**Hand-over after the visit to the bagging plant**

The customer fills woven, porous sacks and stacks them on pallets by hand, two shifts a day. They want a four-axis palletizing robot with an air-powered bag gripper. We expect to build 300 a year.

**Work**
- Payload is 110 kg at 2.4 m reach. That includes the gripper and one bag.
- Bags weigh up to 50 kg and are 400 to 650 mm long, 280 to 400 wide and 140 to 220 high. They must stay level and may be laid at any heading.
- Finished stacks are 1.2 m above the floor, out to 1.8 m from the robot's centre. Infeed and pallets are spread over 270° round it.
- A quarter turn with full load takes 2 s at most.

**Site**
- The foundation is already cast: eight M24 bolts on an 800 mm circle, in pairs 7.5° either side of each diagonal. The base must fit a 900 mm square.
- The mezzanine limits the robot with its gripper to 1,100 kg.
- Supplies are 400 V three-phase and air at 6 bar. The controls get their own cabinet.
- The hall is dusty and is hosed down. The arm must be IP67; IP65 will do for the gripper's electrics.
- Other tools will be fitted later, so the tool face follows ISO 9409-1: 125 mm circle, six M10.

**Safety**
- A bag must stay held if power or air fails.
- After a stop, staff must be able to free each joint singly to release a trapped person.

**Our side**
We are machine builders who cast, machine and weld. No metal moulds or press dies will be bought for this volume. Two fitters with one hoist build each robot.

---

**1. Loads: the swing is worse than the lift**

- The payload weighs 110 × 9.81 = 1,079 N. A 50 kg bag leaves 60 kg for the gripper.
- I set the waist at 145°/s (2.53 rad/s). At 2.4 m that gives 2.53² × 2.4 = 15.4 m/s², so a bag pushes sideways with 50 × 15.4 = 770 N against its weight of 490 N. Speeding up or braking at 5,000 / 1,300 × 2.4 = 9.2 m/s² makes that up to 50 × √(15.4² + 9.2²) = 900 N. The gripper is sized for the swing.

**2. An arm with its heavy motors at the shoulder**

- A gantry would have to span a circle 4.8 m across, and the base may fill only 0.9 m.
- A serial arm with its own elbow drive puts a 25 kg motor and a 50 kg reducer at the elbow. That adds 75 × 9.81 × 0.945 = 695 N m to the shoulder, which already needs a little over 3,000 and has 3,900.
- So both drives sit on the shoulder axis. One turns the 945 mm lower arm. The other turns a 400 mm crank, whose rod moves the 1,025 mm upper arm.
- With the elbow held between 25° and 155°, reach is 260 + 1,923 + 220 = 2,403 mm.

**3. The bag stays level without a wrist motor**

- Two more parallelograms, joined by a link at the elbow, hold the tool axis upright. A tilt drive would add mass at full reach.
- The rods' levers shrink toward the ends of travel, to 113 mm at the rear rod and 100 mm at the upper one. Payload and wrist weight make about 310 N m, so at rest a rod carries 310 / 0.100 = 3.1 kN. In a full-speed swing the payload, whose centre hangs about 0.58 m below the wrist pivot, pulls outward and reverses that. With the upper arm fully raised at 2.1 m the rod then takes about (110 × 13.5 × 0.58 − 310) / 0.100 = 5.5 kN.
- The rear rod bows back 70 mm to clear the crank's motor. If it broke, the gripper would tip with its bag. In aluminium A356 it would reach about 0.92 of its fatigue limit with axis 2 fully back, where the flange would tilt about 0.3°. So it is ductile iron, which bears at least twice the alternating stress: 0.92 / 2 = 0.46. Iron is also over twice as stiff, so the tilt falls too. The rod weighs about 9.2 kg, 5.8 more than in A356, which asks at most 5.8 × 9.81 × 0.47 = 27 N m more of axis 2.
- The rods pull on opposite faces of the elbow link and twist it, so the link is ductile iron too. The upper levelling rod is aluminium A356.

**4. What each axis needs and gets**

| Axis | Needs | Motor × ratio × efficiency | Reducer | Motor speed |
|---|---|---|---|---|
| 1 waist | acceleration | 18 × 140.8 × 0.83 = 2,100 N m, peak 5,000 | 3,140 N m | 3,400 rpm |
| 2 lower arm | just over 3,000 N m (estimate) | 24 × 193 × 0.85 = 3,900, peak 7,000 | 4,900 | 3,540 |
| 3 upper arm | 2,100 N m (estimate) | as axis 2 | 4,900 | 3,860 |
| 4 tool | about 6 kg m² to 400°/s | 4 × 57 × 0.85 = 190, peak 400 | 410 | 3,800 |

- All motors allow 4,500 rpm. The peaks on axes 1 to 3 exceed the reducers' rated torque and occur only in acceleration, so the supplier must confirm them.
- The waist reducer is hollow, so the cables rise through its middle.

**5. Iron castings and pivots that can be set**

- Base, frame, arms, crank and drive rod are ductile iron. The base has 14 mm walls under a 17 mm roof.
- Both shoulder peaks plus the arm's weight tip the base with about 16 kN m, or about 9 kN on the worst floor bolt.
- The drive rod's lever is least at the elbow's limits: 400 × sin 25° = 169 mm. Its peak is 7,000 / 0.169 = 41 kN.
- Elbow and wrist turn on taper roller bearings. A steel spacer and a shim between the journals take the tie rod's pull, so tightening the nut cannot overload the rollers.
- The three rods run on sealed spherical roller bearings, which forgive small errors between castings. Acetal rings beside them stop the rods rolling.

**6. Carry the bag from below**

- Suction leaks through woven, dusty sacks. Side clamps at a friction of 0.3 need 490 / (2 × 0.3) = 820 N a side on loose fill, before any swing.
- Two claws therefore reach under the bag, each with eight 14 mm stainless tines at 80 mm pitch.
- A 400 mm bag rests on at least four tines a side. With half its weight and one pad's push, each carries (250 + 480) / 4 = 183 N. For the narrowest bag this acts 153 mm from the upright: 183 × 153 / 269 mm³ = 104 MPa. 304 yields at about 205, but each bag also strains the welds to the bar; their fatigue life must be worked out, and the tines thickened if it is short.
- The claws pivot 325 mm above the tines, so the tips dip only about 5 mm as they withdraw. They open to about 460 mm.
- A 50 mm cylinder at 6 bar gives 1,178 N × 0.154 m = 181 N m to hold a claw shut. The bag's swing asks about 122 (estimate), or 122 × 900 / 770 = 143 as the waist speeds up or brakes, and the claw's own mass adds to that, so the margin is to be worked out and tested. A 40 mm cylinder gives 116, too little.
- At 4 bar the 50 mm cylinder gives only 121 N m, no margin against the bag alone in a full-speed swing, and the claw's own mass uses it up sooner. So the regulator's pressure switch is set at 5.5 bar, where a claw holds with 166. Below that the controller takes twice the time to lay the bag in hand, which quarters the swing's push, and lifts no other until the air is back.
- Two air-driven pads press the bag down, their faces 101 to 251 mm above the tines. Sliding plates set the width from 450 to 250 mm.

**7. Loss of power or supply air leaves the claws shut and the joints free to release**

- Each valve has two coils and stays where it was when power goes. Pilot-operated checks and a non-return valve trap the air. The checks sit under the valves, so a burst hose still frees its claw; they must move onto the claw cylinders.
- Every motor has a spring-applied brake. Four buttons on the frame each free one brake, from a 24 V rail that stays live after a stop. An arm freed on axis 2 or 3 sinks, so it must be propped or hung from a hoist first.

**8. Lines inside, stops outside**

- Five lines run inside both arms, held by three clamps, with a loose turn below the elbow.
- One conduit passes from the wrist to the gripper. With 1,090 mm free and 1,030 needed, it allows ±180° at the tool.
- Polyurethane buffers stand just past each limit of axes 2 and 3. At the waist a mild-steel pin of 50 mm meets a lug on the base. It is meant to bend before the castings give, and is then replaced.

**Making**

- Arms, base, frame, crank, rods, link and wrist housing: sand castings, since no metal moulds are allowed. Walls have draft, and machined faces carry 3 mm of stock.
- Journals, pins, spacers and caps: turned, with fitted seats ground where they need it.
- Gripper frame: 6061-T6 plate, laser-cut and welded. The tool seat is milled after welding.
- Swing arms: S235 plate. Tines: bent 304 rod, welded to bars.
- Bought: motors, reducers, bearings, seals, cylinders, valves, sockets and the terminal box.

**Assembly and service**

1. Join waist reducer, stop pin and frame; set them on the base and bolt from below.
2. Fit connector plate, with the cables of its potted sockets led up the waist's tube, then waist motor and boards.
3. Fit the far reducer, lower arm, crank and near reducer, then buffers and motors.
4. Build up the upper arm. Warm the fork's ears and push in the journals; add the elbow link and caps.
5. Pin the drive rod and the rear rod, hang the wrist, then pin the upper rod.
6. Pull the harness on through the arms, fill with oil, and set the zeros with gauge pins in reamed holes.
7. Bolt on the gripper, screw on its two pads and dress the conduit.

With the arm propped, the shoulder motors come off outward and the other two upward, without opening the arm joints.

**Check against the brief**

- Payload 110 kg: met on drive torque, with nothing to spare, since the gripper takes its full 60 kg. Structure to be tested.
- Reach 2.4 m: met, 2,403 mm.
- Bag sizes: met. Any heading: met, ±180°.
- Stack 1.2 m at 1.8 m: met only if the outermost bags of the top layer are laid first. The flange rises to 1,715 mm there. Laying a 140 mm bag needs about 1,575, but carrying one over finished neighbours needs 1,716. Whether that order suits the customer is still to be asked; if not, the claws must be shallower.
- Stations over 270°: met, 330°.
- Quarter turn in 2 s: about 1.3 s with an estimated 1,300 kg m²; to be tested.
- Base in 900 mm square: met, about 770 × 730. Bolt circle and tool face: met.
- Mass 1,100 kg: met, 991 kg.
- 400 V and 6 bar: met by motors and cylinders. Controls cabinet: not in the model yet.
- Two fitters, one hoist: one lift at a time; to be tried on the first robot.
- IP67 and IP65: to be tested.
- Bag held on failure, joints freed singly: provided for, except at a burst claw hose; to be tested.

To be tried before release:

- Whether the claws stay shut on a 50 kg bag in a full-speed swing at 5.5 bar. If they give, the waist must turn more slowly with a bag; its quarter turn has about 0.7 s to spare.

Weak spots still open:

- Two buffers, for the open elbow and for axis 3 at 120°, have only 4 to 5 mm of travel. Their impact force must be worked out, and taller ones fitted if it is too high.
- The opening claws reach about 0.4 m each side of the middle, so the stacking pattern must leave them room. The customer has yet to say whether it can; if not, the claws must withdraw closer to the bag.

design.py (build123d, millimetres) builds the pieces and their assembly, and ends with product, the parts list, where each made piece names the folder of its shop programs. Its other words: bodies: what moves as one, the first standing still; joins: how the copies of a body hold; joints: a tree, each at 0 in the pose drawn; stops: copies that meet at the end of a range; loops: pins that close a linkage; couples: gears, screws, belts and cables; cables: drawn only; order: each copy with the way it comes from, and how far; show: about six seconds of the product at work; stands: false if it is held, hung or bolted down; mounted: what a wall, door or bench holds; yearly: how many are made in a year; spec: the ratings, loads, sizes and flows of such a product; drives: what moves each axis; tools: tool points with their payload. Part 1 of 5:

FILE: design.py
"""Four-axis palletizing robot, 110 kg at 2.4 m, with a pneumatic bag claw."""
import math
from collections import namedtuple
from functools import cache

from build123d import *


# ---------------------------------------------------------------- axes and pose
SHOULDER_X, SHOULDER_Z = 260, 742
LOWER_ARM, UPPER_ARM, CRANK = 945, 1025, 400
TOOL_X, TOOL_Z = 220, -252  # tool face from the wrist pivot
REAR_X, REAR_Z = -265, 140  # lower levelling loop
FRONT_X, FRONT_Z = 230, 190  # upper levelling loop
SWING, LEAN, DROOP, TWIST = -35, 8, 12, -118
AXIS_2_RANGE, AXIS_3_RANGE, OVERRUN = (-40, 85), (-20, 120), 2  # a buffer stands this far past each end

X, Y, Z = Vector(1, 0, 0), Vector(0, 1, 0), Vector(0, 0, 1)
NEAR = Rot(90, 0, 0)  # a piece's z points to the robot's right side, -y
FAR = Rot(0, 0, 180) * NEAR
FLIP = Rot(180, 0, 0)
DRAFT = 1.5
STOCK = 3  # left on cast faces that are machined
BOSS_ROUND = 2 * STOCK  # a boss's cast edge, so that its machined face runs out on the round and leaves no square edge
PLAY = 0.04  # off the shaft of a locating fit
PRESS, RING_PRESS = 0.09, 0.06  # on a cap's spigot, and on the claw's centring ring
JOURNAL_PRESS = 0.04  # on a journal's seat: H7/p6 in the elbow's fork, H7/r6 in the wrist's ears
SHIM = 0.5  # picked at assembly to set a pair of taper bearings
GRIP = 0.04  # of a P7 seat on a bearing's outer ring

# A machined round seat: middle of its floor, the way it opens, diameter, height, the diameter that is free before, whether it is a fit, and a fit's lead-in.
Seat = namedtuple("Seat", "at way d height free fit lead", defaults=(0, False, 0.8))
# A drilled hole: its mouth, the way in, diameter, depth; for a thread, the tapped depth and a fine pitch; or reamed to size, or countersunk.
Hole = namedtuple("Hole", "at way d depth thread pitch reamed sunk", defaults=(0, 0, False, 0))
COARSE = {3: 0.5, 4: 0.7, 5: 0.8, 6: 1, 8: 1.25, 10: 1.5, 12: 1.75, 16: 2, 24: 3}
FIXTURE_HOLE = 6.8  # holds a piece on the machine, then takes cable ties or a plug
MOUTH = 0.6  # breaks the edge of a hole that stays open
GAUGE_D = 8  # a gauge pin passes through a pair of reamed holes when an axis stands at zero


def circle_of(radius, count, start=0.0):
    return [(radius * math.cos(a), radius * math.sin(a)) for a in (math.radians(start + 360 * k / count) for k in range(count))]


def square_of(a, b):
    return [(a, b), (-a, b), (-a, -b), (a, -b)]


def holes_on(place, spots, d, depth, **more):
    """Holes into the XY plane of a place."""
    return [Hole((place * Pos(a, b)).position, -Plane(place).z_dir, d, depth, **more) for a, b in spots]


def through_walls(spots, near, far, depth, d=FIXTURE_HOLE, broken=False):
    """Holes (x, z) in line through two walls, each drilled from its own side; broken: with a countersink at each mouth."""
    return [Hole((a, y, b), way, d, depth, sunk=(d + 2 * MOUTH) * broken) for y, way in ((near, Y), (far, -Y)) for a, b in spots]


# ---------------------------------------------------------------- reducers and motors
# Cycloidal reducers, from the output face along z
Reducer = namedtuple("Reducer", "carrier front disc back gear orbit planet lobes case start end flange flange_from flange_to bolt_circle bolts bolt sunk")
WAIST_GEAR = Reducer(152, 67, 19, 135, 14, 104, 39, 36, 186, 47, 140, 222, 81, 105, 208, 16, 12, 0)
ARM_GEAR = Reducer(122, 28, 19, 92, 14, 62, 47, 30, 142, 7, 115, 175, 75, 100, 157, 16, 12, 13)
WRIST_GEAR = Reducer(66, 18, 10, 56, 9, 34, 25, 24, 80, 4, 72, 98, 31, 58, 89, 12, 8, 0)
WAIST_RATIO, ARM_RATIO, WRIST_RATIO = 36.6, 193, 57
WAIST_FOOT_R, WAIST_FOOT_H, WAIST_PILOT_D, WAIST_PILOT_H = 196, 45, 200, 6
WAIST_BOLTS = circle_of(150, 12, 15)
OUTPUT_BOLTS = circle_of(104, 12, 15)
THROUGH_BOLTS = circle_of(82, 3, 48) + circle_of(82, 3, 72)
FLANGE_BOLTS, FLANGE_THREAD = circle_of(121, 8, 22.5), 17  # the motor flange's screws pass outside its O-ring, into blind threads
THROUGH_HOLE, CARRIER_PLUG_L, TUBE_O_RING_Z = 17, 8, 6
JOINT_WASHER, SCREW_SEAL_D, SCREW_SEAL_DEEP = (17, 28, 2.5), 19.4, 2.4  # hardened, under the M16 screws of axes 2 and 3; an O-ring below it seals a shank in the oil
OUTPUT_DOWELS, OUTPUT_DOWEL_D, OUTPUT_DOWEL_L = circle_of(104, 1, 90), 16, 32  # the carrier's spigot centres the crank, and one diamond pin sets its angle and backs up the screws' grip
DIAMOND_LAND, DIAMOND_WAIST, DIAMOND_PLAY = 5, 13, 0.02  # the pin's head bears along the circle and is relieved toward the axis
WAIST_DRAIN = Pos(WAIST_FOOT_R - 3, 0, WAIST_FOOT_H / 2) * Rot(0, 90, 0)  # its hose hangs in the base's niche
WRIST_DRAIN = FLIP  # in the middle of the output face
MODULE, WHEEL_TEETH, PINION_TEETH, BACKLASH = 3, 100, 26, 0.2
WHEEL_FROM, WHEEL_TO = 169, 196
# Servo motors, from the flange face along z
Motor = namedtuple("Motor", "side length cover flange bolts bolt spigot shaft reach key")
WAIST_MOTOR = Motor(180, 220, 55, 18, 76, 12, 130, 32, 73, 10)
ARM_MOTOR = Motor(180, 325, 75, 18, 76, 12, 130, 32, 32, 10)
WRIST_MOTOR = Motor(120, 182, 45, 12, 51, 8, 90, 19, 26, 6)
SPIGOT_H, KEYWAY_DEPTH = 6, 3.3
MOTOR_FLANGE_D, MOTOR_FLANGE_T = 260, 30
CASE_BORE, O_RING_GROOVE = 220, 2.3

# ---------------------------------------------------------------- base
BASE_TOP, BASE_SPLIT, BASE_WALL, BASE_CEILING, FOOT_H = 195, 14, 14, 160, 52
BASE_ROOF, PLATE_WALL, RECESS_FLOOR, CORE_ROUND = 17, 16, 36, 5  # the roof feeds the walls
BASE_LOW, BASE_HIGH = (364, -385, 196), (336, -380, 178)  # radius of the round body; end and half width of the box at its rear
GUSSET_AT, GUSSET_T, GUSSET_FOOT_X, GUSSET_FOOT_Y, GUSSET_TOP = 188, 24, 378, 357, 284  # a rib on each side of a foot
BASE_DRAIN_D, GUIDE_HOLES = 16, circle_of(424, 4, 45)
WAIST_GAUGE = circle_of(231, 1, 288)
FOOT = [(190, 190, 10), (381, 190, 14), (381, 266, 30), (266, 360, 30), (190, 360, 14)]
FLOOR_BOLTS = circle_of(400, 4, 37.5) + circle_of(400, 4, 52.5)
FLOOR_BOLT_SEAT = 48
STOP_X, STOP_Y, STOP_Z = 278, 35, 345
STOP_D, STOP_BOSS_R, STOP_BOSS_TOP = 50, 40, 440
STOP_LUG, STOP_LUG_END, STOP_LUG_TOP = 180 + math.degrees(math.atan2(STOP_Y, STOP_X)), 335, 265
PLATE_X, PLATE_Z, PLATE_W, PLATE_H, PLATE_T = -335, 98, 270, 116, 3
PLATE_SCREWS = square_of(125, 49) + [(0, 49), (0, -49)]
POWER_THREAD, SIGNAL_THREAD, AIR_THREAD, AIR_HOSE = 50, 20, 20, 10
SOCKETS = [(-68, POWER_THREAD), (-12, SIGNAL_THREAD), (22, SIGNAL_THREAD), (56, SIGNAL_THREAD), (90, AIR_THREAD)]  # motor power, measurement, user signals, user power, air
TUBE_D, TUBE_BORE, TUBE_TOP, TUBE_FLANGE_D, TUBE_FLANGE_T = 100, 88, 430, 132, 8
TUBE_SCREWS, TUBE_SEAL_Z = circle_of(58, 3, 90), 405
PLATE_PLACE = Location(Plane((PLATE_X, 0, PLATE_Z), x_dir=-Y, z_dir=-X))
UNDER_BASE = Pos(0, 0, BASE_CEILING) * FLIP
EARTH_POINT, EARTH_WASHER_T, EARTH_RING_T = UNDER_BASE * Pos(-95, 0, 0) * Rot(0, 0, 180), 1.6, 1  # on bare iron
BASE_SEATS = [
    Seat((0, 0, BASE_TOP), Z, 410, 5, 92),
    Seat((0, 0, BASE_TOP - WAIST_PILOT_H - 1), Z, WAIST_PILOT_D, WAIST_PILOT_H + 1, 92, True),
    Seat((0, 0, BASE_CEILING - 1), Z, TUBE_D, BASE_TOP - BASE_CEILING - WAIST_PILOT_H, 92),
    *(Seat((a, b, FLOOR_BOLT_SEAT), Z, 54, 6) for a, b in FLOOR_BOLTS),
    *(Seat((a, b, 0), -Z, 270, 5) for a, b in square_of(272, 272)),
    Seat((0, 0, BASE_CEILING), -Z, 340, 5, 92),
]
ROOF_HOLES = circle_of(285, 4, 27) + circle_of(285, 4, 63)
BASE_FIXTURE = holes_on(Pos(0, 0, BASE_TOP), ROOF_HOLES, FIXTURE_HOLE, 40)
BASE_HOLES = [
    *holes_on(Pos(0, 0, FLOOR_BOLT_SEAT), FLOOR_BOLTS, 26, FLOOR_BOLT_SEAT + 1),
    *holes_on(Pos(0, 0, BASE_TOP), WAIST_BOLTS, 17.5, BASE_TOP - BASE_CEILING + 1),
    *holes_on(UNDER_BASE, TUBE_SCREWS, 6, 18, thread=14),
    *holes_on(EARTH_POINT, [(0, 0)], 6, 18, thread=14),
    *holes_on(PLATE_PLACE, PLATE_SCREWS, 6, 24, thread=20),
    *holes_on(Pos(0, 0, FOOT_H), GUIDE_HOLES, 16, FOOT_H + 1),
    *holes_on(Pos(0, 0, BASE_TOP + 1), WAIST_GAUGE, GAUGE_D, 12, reamed=True),
]

# ---------------------------------------------------------------- turning frame
FRAME_FACE = BASE_TOP + WAIST_GEAR.flange_to
FRAME_FLANGE_R, FRAME_FLANGE_TOP, FRAME_RING_R, FRAME_TOP, CHAMBER_R, CHAMBER_TOP = 242, 360, 190, 418, 164, 398
DECK_FROM, DECK_TO = 398, 436
MOTOR_WAY, MOTOR_PAD_Z = 125, 440
(MOTOR_X, MOTOR_Y), = circle_of(MODULE * (WHEEL_TEETH + PINION_TEETH) / 2, 1, MOTOR_WAY)
NEAR_OUTPUT_Y, FAR_OUTPUT_Y = -125, 145
NEAR_FACE_Y, FAR_FACE_Y = NEAR_OUTPUT_Y - ARM_GEAR.flange_from, FAR_OUTPUT_Y + ARM_GEAR.flange_from
CHEEK_T, CHEEK_BOSS_R, CHEEK_BOSS_T = 48, 188, 68
EYE_X, EYE_Z, EYE_D = 432, 855, 44
LUG_Y, LUG_R = -222, 52
CABLE_SLOT = [(190, 486, 35), (296, 486, 35)]
BOX_X, BOX_Z, BOX_W, BOX_H, BOX_WALL, BOX_FLOOR, BOX_FACE = 253, 491, 290, 142, 16, 210, 286
BOX_SCREWS = square_of(136, 40) + square_of(60, 63)
BOX_PORT, GROMMET_D, BACK_PORT_D, SMB_PLUGS = (-95, 0), 40, 62, (-26, -13, 0, 13, 26)
GASKET_T, GASKET_SET, LIMITER_D = 6, 4, 8.6  # foam, squeezed by a third until the cover meets its limiters
BACK_LEADS = [(8, -6, 12), (-8, 18, 6), (4, 20, 6), (-18, 6, 7), (-6, -20, 7), (-18, -8, 7)]  # x, z and diameter of each cable in the box's two ports
COVER_LEADS = [(6, -5, 12), (-6, 5, 7)]
SMB_AT, SMB_W, BRAKE_BOARD_AT, BRAKE_BOARD_W, BOARD_H, BOARD_T, STANDOFF = 72, 96, -21, 76, 84, 1.6, 10
SMB_SCREWS, BRAKE_BOARD_SCREWS, BOARD_R = square_of(43, 37), square_of(33, 37), 2
BRAKE_INLET, BRAKE_OUTLET, BRAKE_ROWS, BUTTON_PLUG_X = (-30, 18), (30, 0), [17 * (2.5 - k) for k in (1, 2, 3, 4)], -12
BUTTONS, BUTTON_D, BUTTON_DEPTH, BUTTON_TRAVEL = [(BRAKE_BOARD_AT + 24 * (k - 2.5), 40) for k in (1, 2, 3, 4)], 12, 23, 1.5  # one for each brake
BOX_PLACE = Pos(BOX_X, BOX_FACE, BOX_Z) * FAR
BOX_BOTTOM = Pos(BOX_X, BOX_FLOOR, BOX_Z) * FAR
STANDOFFS = [(SMB_AT + a, b) for a, b in SMB_SCREWS] + [(BRAKE_BOARD_AT + a, b) for a, b in BRAKE_BOARD_SCREWS]
WAIST_MOTOR_PLACE = Pos(MOTOR_X, MOTOR_Y, MOTOR_PAD_Z) * Rot(0, 0, 90)
WAIST_PLUG = Pos(-95, -95, FRAME_TOP)
PIN_D, PIN_PILOT = 30, 18  # levelling rods' pins
LOWER_GAUGE, CRANK_GAUGE = (122, 150), (-215, 0)  # from the shoulder's axis
FAR_CHEEK_GAUGE, NEAR_CHEEK_GAUGE = ((SHOULDER_X + a, SHOULDER_Z + b) for a, b in (LOWER_GAUGE, CRANK_GAUGE))
BUFFER_H, ARM_STOP_Y, CRANK_STOP_Y, CRANK_LUG_X, CRANK_LUG_R = 28, 90, -108, -20, 182


def end_stop(angle, x, y, z, facing):
    """The seat of a buffer that meets a point of the lower arm or the crank at this angle; facing: the tilt of the face there from z toward x."""
    return Pos(SHOULDER_X, 0, SHOULDER_Z) * Rot(0, angle, 0) * Pos(x, y, z) * Rot(0, facing, 0) * Pos(0, 0, BUFFER_H) * Rot(0, 180, 0)


AXIS_2_STOPS = [end_stop(AXIS_2_RANGE[0] - OVERRUN, -65, ARM_STOP_Y, 155, -68), end_stop(AXIS_2_RANGE[1] + OVERRUN, 140, ARM_STOP_Y, 120, 90)]  # on the arm's back, clear of its hub, and on its front
AXIS_3_STOPS = [end_stop(AXIS_3_RANGE[0] - OVERRUN, -190, CRANK_STOP_Y, -81.5, 191), end_stop(AXIS_3_RANGE[1] + OVERRUN, CRANK_LUG_X, CRANK_STOP_Y, CRANK_LUG_R, 90)]  # on the crank's web and lug


def case_bolts(gear):
    return circle_of(gear.bolt_circle, gear.bolts, 180 / gear.bolts)


def pin_seat(at, way):
    return Seat(Vector(at) - way * PIN_PILOT, way, PIN_D, PIN_PILOT, 0, True)


def pin_thread(at, way):
    return Hole(Vector(at) - way * PIN_PILOT, -way, 12, 35, thread=25)


LUG = Vector(SHOULDER_X + REAR_X, LUG_Y, SHOULDER_Z + REAR_Z)
FRAME_SEATS = [
    Seat((0, 0, FRAME_FACE), -Z, 2 * WAIST_GEAR.flange + 4, 5, 364),
    Seat((0, 0, BASE_TOP + WAIST_GEAR.end + 2), -Z, 2 * WAIST_GEAR.case, WAIST_GEAR.end - WAIST_GEAR.flange_to + 2, 364, True),
    Seat((STOP_X, STOP_Y, STOP_Z), -Z, 60, 5),
    Seat((MOTOR_X, MOTOR_Y, MOTOR_PAD_Z), Z, 256, 5, 96),
    Seat((MOTOR_X, MOTOR_Y, MOTOR_PAD_Z - SPIGOT_H - 1), Z, WAIST_MOTOR.spigot, SPIGOT_H + 1, 96, True),
    Seat((STOP_X, STOP_Y, STOP_BOSS_TOP), Z, 2 * STOP_BOSS_R + 4, 5, 42),
    Seat((STOP_X, STOP_Y, STOP_Z - 1), Z, STOP_D, STOP_BOSS_TOP - STOP_Z + 1, 42, True),
    Seat((0, 0, TUBE_SEAL_Z), Z, 120, FRAME_TOP - TUBE_SEAL_Z, 106, True),
    *(Seat((SHOULDER_X, y, SHOULDER_Z), way, 2 * ARM_GEAR.flange + 4, 5, 276) for y, way in ((NEAR_FACE_Y, -Y), (FAR_FACE_Y, Y))),
    *(Seat(Vector(SHOULDER_X, y, SHOULDER_Z) - way * (CHEEK_BOSS_T + 1), way, 2 * ARM_GEAR.case, CHEEK_BOSS_T + 1, 276, True) for y, way in ((NEAR_FACE_Y, -Y), (FAR_FACE_Y, Y))),
    Seat(LUG, -Y, 2 * LUG_R + 6, 5),
    pin_seat(LUG, -Y),
]
FRAME_FIXTURE = [
    *through_walls([(85, 470), (85, 640), (400, 587), FAR_CHEEK_GAUGE], NEAR_FACE_Y + 9, BOX_FLOOR + 1, 58),
    *holes_on(Pos(0, NEAR_FACE_Y + 9, 0) * NEAR, [(70, 890)], FIXTURE_HOLE, 52),
    *holes_on(Pos(0, 0, DECK_TO + 1), [(345, -100), (345, 120), (200, -116), (196, 122)], FIXTURE_HOLE, 45),
    *(Hole((a, b, FRAME_FACE - STOCK - 1), Z, FIXTURE_HOLE, 68) for a, b in [(-231, 0), (0, -231), (60, 223), (-217, 80), (200, -116), (196, 122)]),
]
FRAME_HOLES = [
    *holes_on(Pos(0, 0, FRAME_FACE) * FLIP, case_bolts(WAIST_GEAR), 12, 32, thread=26),
    *(hole for place in AXIS_2_STOPS + AXIS_3_STOPS for hole in holes_on(place, [(0, 0)], 10, 34, thread=30)),
    *holes_on(Pos(0, 0, FRAME_FLANGE_TOP), WAIST_GAUGE, GAUGE_D, FRAME_FLANGE_TOP - FRAME_FACE + STOCK + 3, reamed=True),
    Hole((FAR_CHEEK_GAUGE[0], BOX_FLOOR, FAR_CHEEK_GAUGE[1]), -Y, GAUGE_D, CHEEK_T + 10, reamed=True),
    Hole((NEAR_CHEEK_GAUGE[0], NEAR_FACE_Y + 10, NEAR_CHEEK_GAUGE[1]), Y, GAUGE_D, CHEEK_T + 3, reamed=True),
    *holes_on(WAIST_MOTOR_PLACE, square_of(WAIST_MOTOR.bolts, WAIST_MOTOR.bolts), 12, 26, thread=21),
    *holes_on(WAIST_PLUG, [(0, 0)], 12, 26, thread=23, pitch=1.5),
    *holes_on(Pos(SHOULDER_X, NEAR_FACE_Y, SHOULDER_Z) * NEAR, case_bolts(ARM_GEAR), 12, 34, thread=28),
    *holes_on(Pos(SHOULDER_X, FAR_FACE_Y, SHOULDER_Z) * FAR, case_bolts(ARM_GEAR), 12, 34, thread=28),
    pin_thread(LUG, -Y),
    *holes_on(BOX_PLACE, BOX_SCREWS, 6, 18, thread=14),
    *holes_on(BOX_BOTTOM, STANDOFFS, 3, 10, thread=8),
]

# ---------------------------------------------------------------- lower arm: z up the arm from axis 2
LOWER_MID, HUB_R, ELBOW_R = 15, 150, 68
LOWER_ROWS = [(0, -138, 138, -78, 138), (95, -98, 142, -79, 130), (190, -55, 142, -80, 119), (300, -41, 140, -80, 112), (420, -37, 136, -80, 112), (540, -35, 128, -81, 114),
              (650, -42, 116, -87, 124), (750, -54, 102, -94, 134), (850, -65, 85, -96, 136), (945, -63, 63, -96, 136)]  # z, x0, x1, y0, y1
LOWER_ROOM = [(60, -60, 110, -46, 100), (190, -42, 130, -66, 103), (300, -29, 128, -68, 100), (420, -25, 124, -68, 100), (540, -23, 116, -69, 102), (650, -30, 104, -74, 110),
              (710, -36, 95, -72, 112), (760, -41, 80, -56, 96)]
LOWER_WINDOW = [(-3, 435, 32), (92, 435, 32), (80, 668, 32), (-8, 668, 32)]
FOOT_NEAR, FOOT_FAR = (-83, -50), (105, FAR_OUTPUT_Y + 4)  # the two hubs of the forked foot
FORK_NEAR, FORK_FAR = (-100, -65), (103, 144)
JOURNAL_D, ELBOW_CAP_SPIGOT = 70, 100
CRANK_BEARING = (55, 100, 21)  # 6211
CRANK_BEARING_Y, CRANK_FLOAT = -60, 2  # the inner ring slides on its journal, so the two reducers' own bearings set the length
ARM_BUFFER = Pos(-72, -10, 342) * Rot(0, -90, 0)  # meets the drive rod if the elbow closes past 25 degrees
ELBOW_BUFFER = Pos(-62, LOWER_MID, 770) * Rot(0, -66.5, 0)  # meets the arm's tail if it opens past 155
# The five lines to the wrist: y across the upper arm, v outward of its middle line, diameter
LANES = [(10, -14, 9), (20, 2, 7), (-4, -8, 12), (-18, 0, 12), (-18, 14, AIR_HOSE)]
ELBOW_SLACK = [(88, 46, 480), (62, -34, 575), (8, -26, 675)]  # one loose turn inside the lower arm, which pays out as the elbow opens
WRIST_SLACK = [[(848, 43, 37), (892, 37, 7)], [(823, 5, 49), (880, -36, 52)]]  # the wrist motor's two cables bow inside the upper arm
HARNESS_X, HARNESS_Z, HARNESS_PAD, HARNESS_SCREWS = 51, 365, (98, 114), [(22, 0), (-22, 0)]
LOWER_CLAMP = Pos(HARNESS_X, HARNESS_PAD[0], HARNESS_Z) * Rot(0, -90, 0) * NEAR
LOWER_SEATS = [
    Seat((0, FOOT_NEAR[0], 0), -Y, 2 * HUB_R + 4, 5, 84),
    Seat((0, CRANK_BEARING_Y, 0), -Y, CRANK_BEARING[1] - GRIP, CRANK_BEARING_Y - FOOT_NEAR[0], 84, True),
    *(Seat((-a, FOOT_NEAR[1] + 7, b), -Y, 32, FOOT_NEAR[1] + 7 - FOOT_NEAR[0]) for a, b in OUTPUT_BOLTS),  # the screws and their washers pass the near hub
    Seat((0, FORK_NEAR[0], LOWER_ARM), -Y, 2 * ELBOW_R + 2, 5, 62),
    Seat((0, FORK_NEAR[1] + 1, LOWER_ARM), -Y, JOURNAL_D, FORK_NEAR[1] - FORK_NEAR[0] + 1, 62, True),
    Seat((0, FOOT_FAR[1], 0), Y, 2 * HUB_R, 4, 84),
    Seat((0, FAR_OUTPUT_Y, 0), Y, 2 * ARM_GEAR.carrier, FOOT_FAR[1] - FAR_OUTPUT_Y, 84, True),
    Seat((0, FORK_FAR[1] - 6, LOWER_ARM), Y, ELBOW_CAP_SPIGOT, 6, 62, True),
    Seat((0, FORK_FAR[0] - 1, LOWER_ARM), Y, JOURNAL_D, FORK_FAR[1] - FORK_FAR[0] - 5, 62, True),
]
SCREW_BOSS_Y = FOOT_FAR[0] - 10  # a raised ring inside the far hub, spot-faced for the screws
SPOT_FACE_Y = SCREW_BOSS_Y + JOINT_WASHER[2]
LOWER_SPOT_FACES = [Seat((-a, SPOT_FACE_Y, b), -Y, 30, SPOT_FACE_Y - SCREW_BOSS_Y + 1) for a, b in OUTPUT_BOLTS]
LOWER_FIXTURE = through_walls([(15, 250), (85, 250)], -80, 114, 26, broken=True) + through_walls([(0, 720), (60, 720)], -92, 131, 36, broken=True)
LOWER_HOLES = [
    *holes_on(Pos(0, FAR_OUTPUT_Y, 0) * FAR, OUTPUT_BOLTS, 17.5, FAR_OUTPUT_Y - SCREW_BOSS_Y + 1),
    *holes_on(LOWER_CLAMP * Pos(0, 0, HARNESS_PAD[0] - HARNESS_PAD[1]) * FLIP, HARNESS_SCREWS, 6.6, HARNESS_PAD[1] - HARNESS_PAD[0] + 1),
    Hole((LOWER_GAUGE[0], 125, LOWER_GAUGE[1]), -Y, GAUGE_D, 16, reamed=True),
    *holes_on(ARM_BUFFER, [(0, 0)], 10, 46, thread=44),
    *holes_on(ELBOW_BUFFER, [(0, 0)], 8, 40, thread=23),
]

# ---------------------------------------------------------------- crank, drive rod and their pins
ROD_Y, EAR_IN, EAR_OUT, CLEVIS_D = -10, 24, 54, 50
CRANK_HUB, CRANK_HUB_R, CRANK_END_R, TAIL_R = (NEAR_OUTPUT_Y - 4, -87), 145, 54, 60
CRANK_JOURNAL_D, CRANK_SEAT_D = 62, CRANK_BEARING[0] - 0.02  # its bearing seat is g6
DRIVE_BEARING, LEVEL_BEARING = (40, 80, 28), (30, 62, 25)  # BS2-2208-2RS, BS2-2206-2RS
PIN_FLANGE_D, PIN_FLANGE_T, PIN_SCREWS = 84, 8, circle_of(33, 2, 90)
DRIVE_ROD_HALF, DRIVE_ROD_R, DRIVE_ROD_DEPTH, ROD_WEB = 20, 60, 33, 12
CLEVIS_SLOT = [(-CRANK, 0, 70), (-235, 52, 25), (-235, 125, 25), (-480, 125, 25), (-480, -48, 22)]
CLEVIS_SEATS = [
    Seat((-CRANK, ROD_Y + EAR_OUT, 0), Y, PIN_FLANGE_D + 4, 5, 42),
    Seat((-CRANK, ROD_Y + EAR_IN - 1, 0), Y, CLEVIS_D, EAR_OUT - EAR_IN + 1, 42, True),
    Seat((-CRANK, ROD_Y - EAR_IN + 1, 0), -Y, CLEVIS_D, EAR_OUT - EAR_IN + 1, 42, True),
]
CLEVIS_HOLES = holes_on(Pos(-CRANK, ROD_Y + EAR_OUT, 0) * FAR, PIN_SCREWS, 6, 20, thread=16)
CRANK_SEATS = [
    Seat((0, NEAR_OUTPUT_Y, 0), -Y, 2 * ARM_GEAR.carrier, NEAR_OUTPUT_Y - CRANK_HUB[0], 54, True),
    Seat((0, NEAR_OUTPUT_Y + 5, 0), -Y, 74, 5, 54),
    Seat((0, CRANK_HUB[1] + 1, 0), -Y, CRANK_JOURNAL_D, CRANK_HUB[1] - NEAR_OUTPUT_Y - 4, 54, True),
    *CLEVIS_SEATS,
]
CRANK_FIXTURE = holes_on(Pos(0, CRANK_HUB[0] - 1, 0) * NEAR, [(-165, 55), (-165, -55), CRANK_GAUGE, (134, 0)], FIXTURE_HOLE, 46)
CRANK_HOLES = [
    *holes_on(Pos(0, NEAR_OUTPUT_Y, 0) * NEAR, THROUGH_BOLTS, 16, 46, thread=43),
    *holes_on(Pos(0, NEAR_OUTPUT_Y, 0) * NEAR, OUTPUT_DOWELS, OUTPUT_DOWEL_D - 0.02, OUTPUT_DOWEL_L / 2 + 1, reamed=True),
    *holes_on(Pos(0, CRANK_HUB[0] + 3, 0) * NEAR, [CRANK_GAUGE], GAUGE_D, 40, reamed=True),
    *CLEVIS_HOLES,
]
# A spherical bearing lets its rod roll; an acetal ring beside it runs on the pin's spacer or sleeve and holds the roll under half a degree
GUIDE_BORE, GUIDE_RING_L, DRIVE_GUIDE_D, LEVEL_GUIDE_D = 50.2, 5, 72, 56


def eye_seats(at, way, bearing, boss_r, half, floor, grip=0):
    """A rod's eye: a face, and a bearing seat over a cast shoulder."""
    free = bearing[1] - 12
    return [Seat(Vector(at) + way * half, way, 2 * boss_r + 4, 5, free), Seat(Vector(at) + way * floor, way, bearing[1] - grip, half - floor, free, True)]


def guide_seats(seats, half, d):
    """Through the shoulder behind each bearing, into a cast relief."""
    return [Seat(face.at - face.way * (2 * half - 0.6), face.way, d, 2 * half - 0.6 - bore.height, bore.free, True, 0) for face, bore in zip(seats[::2], seats[1::2])]


def circlip_grooves(seats, bearing, d, width):
    return [Seat(Vector(s.at) + s.way * bearing[2], s.way, d, width, s.d) for s in seats if s.fit]


DRIVE_ROD_SEATS = [s for z in (0, LOWER_ARM) for s in eye_seats((0, 0, z), Y, DRIVE_BEARING, DRIVE_ROD_R, DRIVE_ROD_HALF, -DRIVE_BEARING[2] / 2, GRIP)]
DRIVE_ROD_GUIDES = guide_seats(DRIVE_ROD_SEATS, DRIVE_ROD_HALF, DRIVE_GUIDE_D)
DRIVE_ROD_GROOVES = circlip_grooves(DRIVE_ROD_SEATS, DRIVE_BEARING, 83.5, 2.65)
DRIVE_ROD_FIXTURE = holes_on(Pos(0, 10, 0) * FAR, [(0, 100), (0, 200), (0, LOWER_ARM - 200), (0, LOWER_ARM - 100)], FIXTURE_HOLE, 20)

# ---------------------------------------------------------------- levelling rods and elbow link
LEVEL_HALF, LEVEL_R, LEVEL_GAP, SPACER_L = 21, 48, 4, 8
LEVEL_FLOOR = SPACER_L - LEVEL_GAP - LEVEL_HALF
BOW, BOW_FROM = 70, 200
REAR_ROD_SEATS = [s for z in (0, LOWER_ARM) for s in eye_seats((0, 0, z), -Y, LEVEL_BEARING, LEVEL_R, LEVEL_HALF, LEVEL_FLOOR)]
UPPER_ROD_SEATS = [s for z, way in ((0, Y), (UPPER_ARM, -Y)) for s in eye_seats((0, 0, z), way, LEVEL_BEARING, LEVEL_R, LEVEL_HALF, LEVEL_FLOOR)]
REAR_ROD_GUIDES, UPPER_ROD_GUIDES = (guide_seats(seats, LEVEL_HALF, LEVEL_GUIDE_D) for seats in (REAR_ROD_SEATS, UPPER_ROD_SEATS))
REAR_ROD_GROOVES = circlip_grooves(REAR_ROD_SEATS, LEVEL_BEARING, 65, 2.15)
UPPER_ROD_GROOVES = circlip_grooves(UPPER_ROD_SEATS, LEVEL_BEARING, 65, 2.15)
REAR_ROD_FIXTURE = holes_on(Pos(0, -10, 0) * NEAR, [(-BOW / 2, BOW_FROM / 2), (-BOW, LOWER_ARM / 2), (-BOW / 2, LOWER_ARM - BOW_FROM / 2)], FIXTURE_HOLE, 20)
UPPER_ROD_FIXTURE = holes_on(Pos(0, -10, 0) * NEAR, [(0, 100), (0, UPPER_ARM / 2), (0, UPPER_ARM - 100)], FIXTURE_HOLE, 20)
LINK_IN, LINK_HUB_IN, LINK_HUB_R = -175, -116, 65
LINK_MID = (LUG_Y + LINK_IN) / 2
MAST_Y = LINK_IN + 2 * (LEVEL_GAP + LEVEL_HALF)
ELBOW_BEARING, WRIST_BEARING = (50, 90, 21.75), (40, 68, 19)  # 30210, 32008
NEAR_JOURNAL_Y, FAR_JOURNAL_Y = -51, 89  # the shoulders that the inner rings bear on
LINK_BEARINGS = (79, 139)  # along the near journal
LINK_SEATS = [
    Seat((0, LUG_Y, 0), -Y, 2 * LINK_HUB_R + 4, 5, 78),
    Seat((0, NEAR_JOURNAL_Y - LINK_BEARINGS[1] + ELBOW_BEARING[2], 0), -Y, ELBOW_BEARING[1] - GRIP, NEAR_JOURNAL_Y - LINK_BEARINGS[1] + ELBOW_BEARING[2] - LUG_Y, 78, True),
    Seat((REAR_X, LUG_Y, REAR_Z), -Y, 2 * LEVEL_R + 6, 5),
    pin_seat((REAR_X, LUG_Y, REAR_Z), -Y),
    Seat((0, LINK_HUB_IN, 0), Y, 2 * LINK_HUB_R + 4, 5, 78),
    Seat((0, NEAR_JOURNAL_Y - LINK_BEARINGS[0] - ELBOW_BEARING[2], 0), Y, ELBOW_BEARING[1] - GRIP, LINK_HUB_IN - NEAR_JOURNAL_Y + LINK_BEARINGS[0] + ELBOW_BEARING[2], 78, True),
    Seat((FRONT_X, LINK_IN, FRONT_Z), Y, 2 * LEVEL_R + 6, 5),
    pin_seat((FRONT_X, LINK_IN, FRONT_Z), Y),
]
LINK_FIXTURE = [hole for points, half in (([(REAR_X * 0.4, REAR_Z * 0.4), (FRONT_X * 0.4, FRONT_Z * 0.4), (120, 189)], 8), ([(-174, 159)], 18))
                for hole in through_walls(points, LINK_MID - half, LINK_MID + half, half + 1, broken=True)]
LINK_HOLES = [pin_thread((REAR_X, LUG_Y, REAR_Z), -Y), pin_thread((FRONT_X, LINK_IN, FRONT_Z), Y)]

# ---------------------------------------------------------------- upper arm: x along the arm from the elbow
UPPER_HALF, UPPER_WALL, TIP_R, TIP_HALF, TIP_SLOT = 58, 9, 54, 59, 21
UPPER_ROWS = [(-205, 14, 62), (-160, 12, 122), (-90, 11, 168), (-10, 12, 192), (90, 17, 192), (230, 27, 181), (400, 18, 161), (600, -1, 129), (800, -24, 92), (920, -38, 68), (1025, -49, 49)]  # x, z0, z1
UPPER_WINDOWS = [[(25, 113, 25), (178, 106, 25)], [(590, 63, 29), (666, 55, 29)], [(836, 29, 25), (914, 21, 25)]]
UPPER_PADS = [(250, 122), (248, 82), (727, 67), (723, 28)]
ELBOW_FACES, ELBOW_GAP = (-62, 100), (-17, 44)
ELBOW_INNER_SEAL, WRIST_INNER_SEAL, ELBOW_CORE, WRIST_CORE = (50, 80, 8), (40, 55, 7), 72, 48  # close each bearing's grease room toward the cable way
UPPER_CLAMPS = [Pos(x, UPPER_HALF - UPPER_WALL, z) * Rot(0, slope, 0) * NEAR for x, z, slope in ((262, 103, 3), (750, 43, 8))]
WRIST_JOURNAL_Y = 50
TAIL_BUFFER = Pos(-250, ROD_Y, 72)
UPPER_SEATS = [
    *(s for face, shoulder, way in ((ELBOW_FACES[0], NEAR_JOURNAL_Y, -Y), (ELBOW_FACES[1], FAR_JOURNAL_Y, Y)) for s in (
        Seat((0, face, 0), way, 2 * ELBOW_R - 8, 5, ELBOW_CORE),
        Seat(Vector(0, shoulder, 0) - way * ELBOW_BEARING[2], way, ELBOW_BEARING[1] - GRIP, abs(face - shoulder) + ELBOW_BEARING[2], ELBOW_CORE, True),
        Seat(Vector(0, shoulder, 0) - way * (ELBOW_BEARING[2] + ELBOW_INNER_SEAL[2]), way, *ELBOW_INNER_SEAL[1:], ELBOW_CORE, True))),
    *(s for way in (-Y, Y) for s in (
        Seat(X * UPPER_ARM + way * TIP_HALF, way, 2 * TIP_R + 4, 5, WRIST_CORE),
        Seat(X * UPPER_ARM + way * (WRIST_JOURNAL_Y - WRIST_BEARING[2]), way, WRIST_BEARING[1] - GRIP, TIP_HALF - WRIST_JOURNAL_Y + WRIST_BEARING[2], WRIST_CORE, True),
        Seat(X * UPPER_ARM + way * (WRIST_JOURNAL_Y - WRIST_BEARING[2] - WRIST_INNER_SEAL[2]), way, *WRIST_INNER_SEAL[1:], WRIST_CORE, True))),
    *CLEVIS_SEATS,
]
UPPER_FIXTURE = through_walls(UPPER_PADS, -UPPER_HALF, UPPER_HALF, 15, 8.5, True) + holes_on(Pos(0, ROD_Y - 22, 0) * NEAR, [(-205, 42)], 8.5, 44)  # for the user's equipment
UPPER_HOLES = [*CLEVIS_HOLES, *holes_on(TAIL_BUFFER, [(0, 0)], 10, 38, thread=32),
               *(hole for place in UPPER_CLAMPS for hole in holes_on(place * Pos(0, 0, -UPPER_WALL) * FLIP, HARNESS_SCREWS, 6.6, UPPER_WALL + 1))]

# ---------------------------------------------------------------- wrist, from its pivot
WRIST_EAR_IN, WRIST_EAR_OUT, WRIST_BOSS_R, MAST_IN = 62, 122, 56, -82
WRIST_JOURNAL_D, WRIST_JOURNAL_SEAT, WRIST_FLANGE_T, WRIST_TIE_L = 50, 96, 6, 240
TOOL_FLANGE_D, TOOL_FLANGE_T, OUTPUT_Z = 165, 37, 34
TOOL_PILOT_D, TOOL_BOLTS, TOOL_DOWEL = 80, circle_of(62.5, 6, 30), circle_of(62.5, 1)  # tool face after ISO 9409-1-125-6-M10
OUTPUT4_BOLTS = circle_of(28, 6, 30)
WRIST_FACE = TOOL_Z + OUTPUT_Z + WRIST_GEAR.flange_to
WRIST_DECK, WRIST_R, DECK_HALF, DECK_LEAD = -119, 108, 62, 1.2
DECK_FOOT, DECK_SLOPE = 65, 35  # the pad's sides slope, so facing it leaves no square edge
WRIST_FILL = Pos(TOOL_X, WRIST_R - 4, -135) * FAR  # above the gears; the oil is filled to it
WRIST_GAUGE = (TOOL_X + 120, 0)
BRACKET_X, BRACKET_SCREWS = 277, [(-102, 62), (-102, 112)]
WRIST_MOTOR_PLACE = Pos(TOOL_X, 0, WRIST_DECK) * Rot(0, 0, -90)
WRIST_SEATS = [
    Seat((TOOL_X, 0, WRIST_FACE), -Z, 2 * WRIST_R + 4, 5, 152),
    Seat((TOOL_X, 0, WRIST_FACE + 16), -Z, 2 * WRIST_GEAR.case, 16, 152, True),
    Seat((TOOL_X, 0, WRIST_DECK + STOCK + 1), -Z, WRIST_MOTOR.spigot, 21 + STOCK, 70, True),
    Seat(WRIST_FILL.position, Y, 24, 6),
    *(s for way in (-Y, Y) for s in (
        Seat(way * WRIST_EAR_OUT, way, 2 * WRIST_BOSS_R - 12, 5, 42),
        Seat(way * WRIST_JOURNAL_SEAT, way, LEVEL_BEARING[1], WRIST_EAR_OUT - WRIST_JOURNAL_SEAT, 42, True),
        Seat(way * (WRIST_EAR_IN - 1), way, WRIST_JOURNAL_D, WRIST_JOURNAL_SEAT - WRIST_EAR_IN + 1, 42, True))),
    Seat((FRONT_X, MAST_Y, FRONT_Z), -Y, 2 * LEVEL_R + 6, 5),
    pin_seat((FRONT_X, MAST_Y, FRONT_Z), -Y),
]
WRIST_FIXTURE = [*through_walls([(66, -46), (98, -76)], MAST_Y, 108, 46), *holes_on(Pos(0, MAST_Y, 0) * NEAR, [(215, 20), (216, 110)], FIXTURE_HOLE, 46),
                 *holes_on(Pos(0, 0, WRIST_DECK + 1), [(109, 48), (109, -56), WRIST_GAUGE], FIXTURE_HOLE, 34)]
WRIST_HOLES = [
    *holes_on(Pos(TOOL_X, 0, WRIST_FACE) * FLIP, case_bolts(WRIST_GEAR), 8, 25, thread=21),
    *holes_on(WRIST_MOTOR_PLACE, square_of(WRIST_MOTOR.bolts, WRIST_MOTOR.bolts), 8, 18, thread=15),
    pin_thread((FRONT_X, MAST_Y, FRONT_Z), -Y),
    *(Hole((BRACKET_X, y, z), -X, 8, 26, thread=21) for y, z in BRACKET_SCREWS),
    *holes_on(WRIST_FILL, [(0, 0)], 12, 62, thread=15, pitch=1.5),
    *holes_on(Pos(0, 0, -125), [WRIST_GAUGE], GAUGE_D, 19, reamed=True),
]
MAST_POST, MAST_POST_WALL, MAST_POST_FROM, MAST_POST_TO, BRACKET_T = 40, 3, 40, 488, 5
POST_SLEEVE_D, POST_SLEEVE_WALL = 14, 2.5  # the post's screws clamp through these
BRACKET_Y, BRACKET_FROM, BRACKET_TO, BRACKET_SOCKETS = -172, 20, 138, (38, 73, 108)
SOCKET_X = BRACKET_X + 38
CONDUIT_D, CLAMP_W, CLAMP_H, CLAMP_DEEP, CLAMP_AXIS, CLAMP_SUNK, CLAMP_SCREWS = 36, 64, 56, 46, 23, 6, [(25, 0), (-25, 0)]
STRAP_T = 8
MAST_POST_X, MAST_POST_Y = BRACKET_X + BRACKET_T + MAST_POST / 2, BRACKET_SCREWS[0][0]
MAST_CLAMP = Pos(TOOL_X + 196, MAST_POST_Y + MAST_POST / 2, 492) * NEAR
ENDWISE = Location(Plane((0, 0, 0), x_dir=Y, z_dir=X))  # a flat piece lies in y and z
BRACKET_CLAMP = Pos(BRACKET_X + BRACKET_T, -38, 108) * ENDWISE

# ---------------------------------------------------------------- claw, from the tool face: x along the bag
TOP_X, TOP_Y, TOP_SHEET, TOP_RECESS, RING_D, WASHER_T = 110, 126, 12, 1, 25, 1.6
TOP_T = TOP_SHEET - TOP_RECESS  # under the tool flange, whose seat is milled after welding
FLANGE_WASHER, WEB_ARCH = (10.5, 30, 2.5), (56, 20)  # the webs arch over the screws' seats, so no weld comes near them
COLUMN_X, COLUMN_Y, SIDE_T, WEB_T, COLUMN_BOTTOM, CLAW_FRAME_BOTTOM, BAY_TOP = 70, 112, 8, 6, -244, -220, -96
WEB_PORTS, SIDE_PORT = [(side * 72, -58) for side in (1, -1)], (0, -60)  # for hoses and leads
END_X, END_T, END_Y, END_BOTTOM, STAY_Y, STAY_GAP = 118, 10, 150, -238, 48, 1.5
SIDE_STRAPS = [(-232, -208), (-146, -112)]  # carry each end plate from both side plates
PIVOT_Y, PIVOT_Z, SHAFT_D, UNIT_BOLTS, UNIT_FLANGE = 90, -177, 20, 45, 12
ARM_X, ARM_T, KNEE_Y, KNEE_Z, LEG_W, LEG_END = 162, 20, 275, -326, 22, -463
CROSSBAR, CROSSBAR_WALL, CROSSBAR_Y, CROSSBAR_Z = 35, 3, 238, -319
TINES, TINE_PITCH, TINE_D, TINE_Z, TINE_TOP, TINE_TIP, TINE_BEND, TINE_CHAMFER = 8, 80, 14, -502, -402, 30, 30, 2
BAR_L, BAR_H, BAR_T, BAR_Z, BAR_SCREWS = 620, 64, 8, -424, (-408, -440)
BAR_Y = KNEE_Y - LEG_W
TINE_Y = BAR_Y - BAR_T - TINE_D / 2
CENTRING_L, CENTRING_TOP, CENTRING_BOTTOM, CENTRING_T, ADJUST = 620, -376, -446, 6, 100  # each centring plate sets 100 inward: bags 450 to 250 wide
CENTRING_Y = TINE_Y - TINE_D / 2 - CENTRING_T
COLLAR_X, COLLAR_D, COLLAR_BORE, COLLAR_L = 2.5 * TINE_PITCH, 27, 14.5, 30  # it slides on two tines and is locked by set screws
COLLAR_Y, COLLAR_Z = TINE_Y - TINE_BEND, TINE_Z + (TINE_D - COLLAR_BORE) / 2
CROSSBAR_TOP = CROSSBAR_Z + CROSSBAR / 2
EYE_PIN = Vector(0, -222, -270)
CYLINDER_TILT, CYLINDER_STROKE, CYLINDER_L, CYLINDER_W, CYLINDER_CAP, CYLINDER_EYE = 17.5, 100, 205, 56, 33, 186
CYLINDER_BORE, BARREL_D = 50, 54
CYLINDER_WAY = Vector(0, math.sin(math.radians(CYLINDER_TILT)), -math.cos(math.radians(CYLINDER_TILT)))
BLOCK_W, BLOCK_H, BLOCK_T, CYLINDER_SCREWS, CHEEK_X, CLEVIS_X = 70, 58, 20, square_of(19, 19), 36.5, 8.2
TRUNNION = EYE_PIN - CYLINDER_WAY * (CYLINDER_EYE - BLOCK_T / 2)
CYLINDER_PLACE = Location(Plane(EYE_PIN - CYLINDER_WAY * CYLINDER_EYE, x_dir=X.cross(CYLINDER_WAY), z_dir=CYLINDER_WAY))
PAD_X, PAD_Z, PAD_L, PAD_W, PAD_T, PAD_STROKE, PAD_OUT, PAD_SCREWS = 94, -298, 170, 150, 4, 150, 54, square_of(18, 11)  # the stroke reaches bags 120 to 250 high
GUIDE_T, GUIDE_L, GUIDE_SCREWS, YOKE_T = 44, 190, [(x, z) for x in (11, -11) for z in (-155, -199)], 16
GUIDE_BOTTOM = PAD_Z + PAD_T + YOKE_T + PAD_OUT + 1
TERMINAL_W, TERMINAL_H, TERMINAL_D, TERMINAL_Z, END_SCREWS = 116, 176, 140, -144, [(30, -125), (-30, -125), (30, -205), (-30, -205)]
GUARD_Y, GUARD_L, GUARD_TOP, GUARD_BOTTOM, GUARD_T, TERMINAL_WALL = 58, 152, -90, -230, 4, 3
VALVE_X, REGULATOR_X = 192, 264

VALVE_SCREWS, REGULATOR_SCREWS = [(VALVE_X - 30, -130), (VALVE_X + 30, -195)], [(REGULATOR_X, -118), (REGULATOR_X, -158)]
POST_X, POST_TOP, POST_SCREWS = -355, 112, [(-97, 18), (-97, -18)]
POST_CLAMP = Pos(POST_X, 0, 80) * Rot(0, 0, 180) * ENDWISE
BAG_ROWS = [(-365, 206, -435, -429), (-345, 204, -453, -402), (-320, 204, -472, -371), (-290, 205, -484, -341), (-255, 208, -491, -320), (-215, 211, -494, -307),
            (-165, 213, -495, -300), (-110, 214, -495, -298), (-55, 214, -495, -298), (0, 214, -495, -298)]  # x, half width, z0, z1


# ================================================================ shapes that recur
def corners(points):
    """The circles that round a polygon's corners (a, b, radius), anticlockwise; a hollow corner gets a negative radius."""
    if sum(p[0] * q[1] - q[0] * p[1] for p, q in zip(points, points[1:] + points[:1])) < 0:
        points = points[::-1]
    wheels = []
    for before, (a, b, r), after in zip(points[-1:] + points[:-1], points, points[1:] + points[:1]):
        u, v = Vector(a - before[0], b - before[1]).normalized(), Vector(after[0] - a, after[1] - b).normalized()
        centre = Vector(a, b) + (v - u).normalized() * r / math.sqrt((1 + u.dot(v)) / 2)
        wheels.append((centre.X, centre.Y, math.copysign(r, u.cross(v).Z)))
    return wheels


def belt(wheels, inset=0.0):
    """The outline of a belt laid anticlockwise round circles (a, b, radius)."""
    rights = []
    for (a, b, r), (c, d, s) in zip(wheels, wheels[1:] + wheels[:1]):
        heading = math.atan2(d - b, c - a) - math.asin((s - r) / math.hypot(c - a, d - b))
        rights.append(Vector(math.sin(heading), -math.cos(heading)))
    edges = []
    for k, (a, b, r) in enumerate(wheels):
        c, d, s = wheels[(k + 1) % len(wheels)]
        on, off = (Vector(a, b) + rights[j] * (r - inset) for j in (k - 1, k))
        edges += [Edge.make_tangent_arc(on, Z.cross(rights[k - 1]), off), Edge.make_line(off, Vector(c, d) + rights[k] * (s - inset))]
    return Wire(edges)


def oblong(a0, a1, b0, b1, r):
    return corners([(a0, b0, r), (a1, b0, r), (a1, b1, r), (a0, b1, r)])


def slab(wheels, low, high, edge=0, mid=None, across=Y, draft=DRAFT):
    """A cast plate from low to high along y (outline in x, z) or along z (outline in x, y), drafted both ways from mid, its edges rounded."""
    mid = (low + high) / 2 if mid is None else mid
    level = lambda t: Plane.XZ.offset(-t) if across == Y else Plane.XY.offset(t)
    solid = Solid.make_loft([level(t) * belt(wheels, abs(t - mid) * math.tan(math.radians(draft))) for t in sorted({low, mid, high})], ruled=True)
    rims = [e for e in solid.edges() if any(t != mid and all(abs(p.dot(across) - t) < 1e-4 for p in (e @ 0, e @ 1)) for t in (low, high))]
    return solid.fillet(edge, rims) if edge else solid


def drum(a, b, r, low, high, edge=0, mid=None, across=Y, draft=DRAFT):
    """A round cast boss, placed and drafted like a slab."""
    mid = (low + high) / 2 if mid is None else mid
    side = [(r - abs(t - mid) * math.tan(math.radians(draft)), t) for t in sorted({low, mid, high})]
    half = Face(Wire.make_polygon([(0, low), *side, (0, high)]))
    if edge:
        half = half.fillet_2d(edge, [v for v in half.vertices() if v.X > 0 and abs(v.Y - mid) > 1e-6])
    solid = Solid.revolve(half, 360, Axis.Y)
    return solid.moved(Pos(a, 0, b) * Rot(0, 137, 0) if across == Y else Pos(a, b, 0) * Rot(0, 0, 137) * NEAR)


def tube_section(place, a0, a1, y0, y1, mid, r):
    """A rounded, drafted section of a hollow arm; the place's own y runs across the arm."""
    near, far = ((abs(y - mid) * math.tan(math.radians(2))) for y in (y0, y1))
    return place * belt(corners([(a0 + near, y0, r), (a1 - near, y0, r), (a1, mid, 150), (a1 - far, y1, r), (a0 + far, y1, r), (a0, mid, 150)]))


def rod_of(at, way, d, length):
    return Solid.make_cylinder(d / 2, length, Plane(Vector(at), z_dir=way))


def tap_drill(hole):
    return round(hole.d - (hole.pitch or COARSE[hole.d]) + 0.01, 1) if hole.thread else hole.d


def machine(seats=(), holes=()):
    """Cuts seats and holes out of the part that is being built."""
    for seat in seats:
        r, lead = seat.d / 2, seat.lead * seat.fit
        mouth = [(r, seat.height - lead), (r + lead, seat.height)] if lead else [(r, seat.height)]
        half = Wire.make_polygon([(a, 0, b) for a, b in [(0, 0), (r, 0), *mouth, (0, seat.height)]])
        add(Plane(Vector(seat.at), z_dir=seat.way) * Solid.revolve(Face(half), 360, Axis.Z), mode=Mode.SUBTRACT)
    drills = []
    for hole in holes:
        r = tap_drill(hole) / 2
        mouth = [(hole.d / 2, -0.8), (hole.d / 2, hole.thread), (r, hole.thread)] if hole.thread else [(hole.sunk / 2, -0.8), (hole.sunk / 2, 0), (r, hole.sunk / 2 - r)] if hole.sunk else [(r, -0.8)]
        half = Wire.make_polygon([(a, 0, b) for a, b in [(0, -0.8), *mouth, (r, hole.depth), (0, hole.depth + 0.6 * r)]])
        drills.append(Plane(Vector(hole.at), z_dir=hole.way) * Solid.revolve(Face(half), 360, Axis.Z))
    if drills:
        add(drills, mode=Mode.SUBTRACT)


def chamfered(profile):
    """A half section (r, z) with each corner that has a third size cut off by it."""
    points = []
    for before, point, after in zip(profile[-1:] + profile[:-1], profile, profile[1:] + profile[:1]):
        here = Vector(point[:2])
        ends = [here + (Vector(other[:2]) - here).normalized() * point[2] for other in (before, after)] if len(point) > 2 else [here]
        points += [(round(p.X, 3), round(p.Y, 3)) for p in ends]
    return points


def turned(profile, holes=()):
    with BuildPart() as piece:
        with BuildSketch(Plane.XZ):
            with BuildLine():
                Polyline(*chamfered(profile), close=True)
            make_face()
        revolve(axis=Axis.Z)
        machine(holes=holes)
    return piece.part


def ring(bore, outside, low, high):
    return turned([(bore / 2, low), (outside / 2, low), (outside / 2, high), (bore / 2, high)])


def plate(wheels, thickness, rounds=(), windows=(), holes=()):
    """A flat piece on z = 0: its outline, round holes (a, b, diameter), windows, and drilled holes."""
    with BuildPart() as piece:
        with BuildSketch():
            add(Face(belt(wheels)))
            for a, b, d in rounds:
                with Locations((a, b)):
                    Circle(d / 2, mode=Mode.SUBTRACT)
            for window in windows:
                add(Face(belt(window)), mode=Mode.SUBTRACT)
        extrude(amount=thickness)
        machine(holes=holes)
    return piece.part


def flange_up(x, y0, y1, thickness, height, way=1, angle=90):
    """A flange bent up from the edge at x of a flat on z = 0, inside radius 1.5 x its thickness; height is its straight length."""
    r, turn = 1.5 * thickness, math.radians(angle)
    on = lambda radius, a: Vector(x + way * radius * math.sin(a), y0, thickness + r - radius * math.cos(a))
    run = Vector(way * math.cos(turn), 0, math.sin(turn)) * height
    inner, outer = ([on(radius, turn * k / 2) for k in range(3)] for radius in (r, r + thickness))
    lines = [(inner[2], inner[2] + run), (inner[2] + run, outer[2] + run), (outer[2] + run, outer[2]), (outer[0], inner[0])]
    side = Wire([Edge.make_three_point_arc(*inner), Edge.make_three_point_arc(*outer), *(Edge.make_line(*ends) for ends in lines)])
    return Solid.extrude(Face(side), Y * (y1 - y0))


def block(x0, x1, y0, y1, z0, z1):
    return Solid.make_box(x1 - x0, y1 - y0, z1 - z0, Plane((x0, y0, z0)))


def finished(outside, cores, seats, holes):
    """A casting or a blank: its outside, less its cores, machined."""
    with BuildPart() as casting:
        add(outside)
        for core in cores:
            add(core, mode=Mode.SUBTRACT)
        machine(seats, holes)
    return casting.part


# ================================================================ castings
def base_outline(r, rear, half):
    """A round body that blends into a box at its rear."""
    blend = -math.sqrt((r + 27) ** 2 - (half + 25) ** 2)
    side = [(blend, half + 25, -25), (rear + 20, half - 20, 20)]
    return [(0, 0, r), *side, *((a, -b, radius) for a, b, radius in side[::-1])]


def gusset(foot):
    """A rib along x, from a foot's edge up to the body's rim."""
    r = GUSSET_T / 2
    rib = Solid.make_loft([Pos(0, 0, z) * belt(oblong(230, x, thin - r, r - thin, 7)) for z, x, thin in ((BASE_SPLIT, foot, 0), (BASE_TOP - 12, GUSSET_TOP, 3))], ruled=True)
    return rib.fillet(4, rib.faces().sort_by(Axis.Z)[-1].edges())


def base_body(wall=0):
    """The tapered body, or the room inside its wall."""
    return Solid.make_loft([Pos(0, 0, z) * belt(base_outline(*sizes), wall) for z, sizes in ((BASE_SPLIT, BASE_LOW), (BASE_TOP - 5, BASE_HIGH))], ruled=True)


def drain_niche(wall=0):
    """The niche for the oil drain hose, bare or with its wall."""
    return slab(oblong(262 - wall, 440, -68 - wall, 68 + wall, 22 + wall), 70 - wall, 260, 14 + wall, 260, Z, 4)


@cache
def base_outside():
    with BuildPart() as base:
        add(base_body())
        fillet(base.faces().sort_by(Axis.Z)[-1].edges(), 13)
        for sx, sy in square_of(1, 1):
            add(slab(corners([(a * sx, b * sy, r) for a, b, r in FOOT]), -STOCK, FOOT_H, 7, BASE_SPLIT, Z, 3))
        for angle, foot in ((0, GUSSET_FOOT_X), (90, GUSSET_FOOT_Y), (-90, GUSSET_FOOT_Y)):
            add([Rot(0, 0, angle) * Pos(0, side * GUSSET_AT, 0) * gusset(foot) for side in (1, -1)])
        add(drum(0, 0, 200, BASE_TOP - 20, BASE_TOP + STOCK, BOSS_ROUND, BASE_TOP - 20, Z))
        ribs = zip(circle_of(212, 20), circle_of(306, 20))
        add([slab([(*inner, 9), (*outer, 13)], BASE_TOP - 10, BASE_TOP + 1, 3, BASE_TOP - 10, Z, 10) for k, (inner, outer) in enumerate(ribs) if k not in (0, 1, 10, 11, 19)])
        lug = slab(corners([(232, -36, 10), (STOP_LUG_END, -50, 10), (STOP_LUG_END, 50, 10), (232, 36, 10)]), BASE_TOP - 15, STOP_LUG_TOP, 6, BASE_TOP - 15, Z)
        add(lug.rotate(Axis.Z, STOP_LUG))  # meets the stop pin past 165 degrees
        add(drain_niche(), mode=Mode.SUBTRACT)
    return base.part


@cache
def base_cores():
    low, half, roof = base_outline(*BASE_LOW), BASE_LOW[2], BASE_TOP - 5 - BASE_ROOF
    with BuildPart() as recess:  # behind its mouth the plug recess widens to the roof and the side walls
        add(base_body(BASE_WALL))
        add(block(-400, PLATE_X, -half, half, RECESS_FLOOR, roof), mode=Mode.INTERSECT)
        fillet(recess.edges().filter_by(lambda e: e.center().Z > roof - 1 or (e.center().X > PLATE_X - 1 and e.center().Z > RECESS_FLOOR + 1)), CORE_ROUND)
    with BuildPart() as room:
        add(base_body(BASE_WALL))
        split(bisect_by=Plane.XY.offset(roof), keep=Keep.BOTTOM)
        add(Solid.make_loft([Pos(0, 0, -40) * belt(low, BASE_WALL + 2), Pos(0, 0, BASE_SPLIT) * belt(low, BASE_WALL)], ruled=True))
        add([drain_niche(BASE_WALL), block(-400, PLATE_X + PLATE_WALL, -half, half, RECESS_FLOOR - BASE_WALL, 200)], mode=Mode.SUBTRACT)
        add(recess.part)
        add(drum(0, 0, 166, BASE_CEILING - STOCK, 200, 2, 200, Z), mode=Mode.SUBTRACT)
        for angle in (45, 135, 225, 315):
            add(block(182, 400, -7, 7, 60, 200).rotate(Axis.Z, angle), mode=Mode.SUBTRACT)
        add(drum(0, 0, 46, 100, 230, 0, 100, Z, 0))
        add([rod_of(way * 330 + Z * BASE_SPLIT, way, BASE_DRAIN_D, 50) for way in (X, Y, -Y)])  # drain notches in the rim
        add(slab(oblong(248, 318, -24, 24, 10), 150, 249, 6, 150, Z).rotate(Axis.Z, STOP_LUG))
        add(PLATE_PLACE * Solid.extrude(Face(belt(oblong(-114, 114, -38, 38, 12))).moved(Pos(0, 0, -30)), Z * 40))
        add(PLATE_PLACE * Solid.extrude(Face(belt(oblong(-140, 140, -62, 62, 10))), Z * 90))
    return [room.part]


def make_base():
    return finished(base_outside(), base_cores(), BASE_SEATS, BASE_FIXTURE + BASE_HOLES)
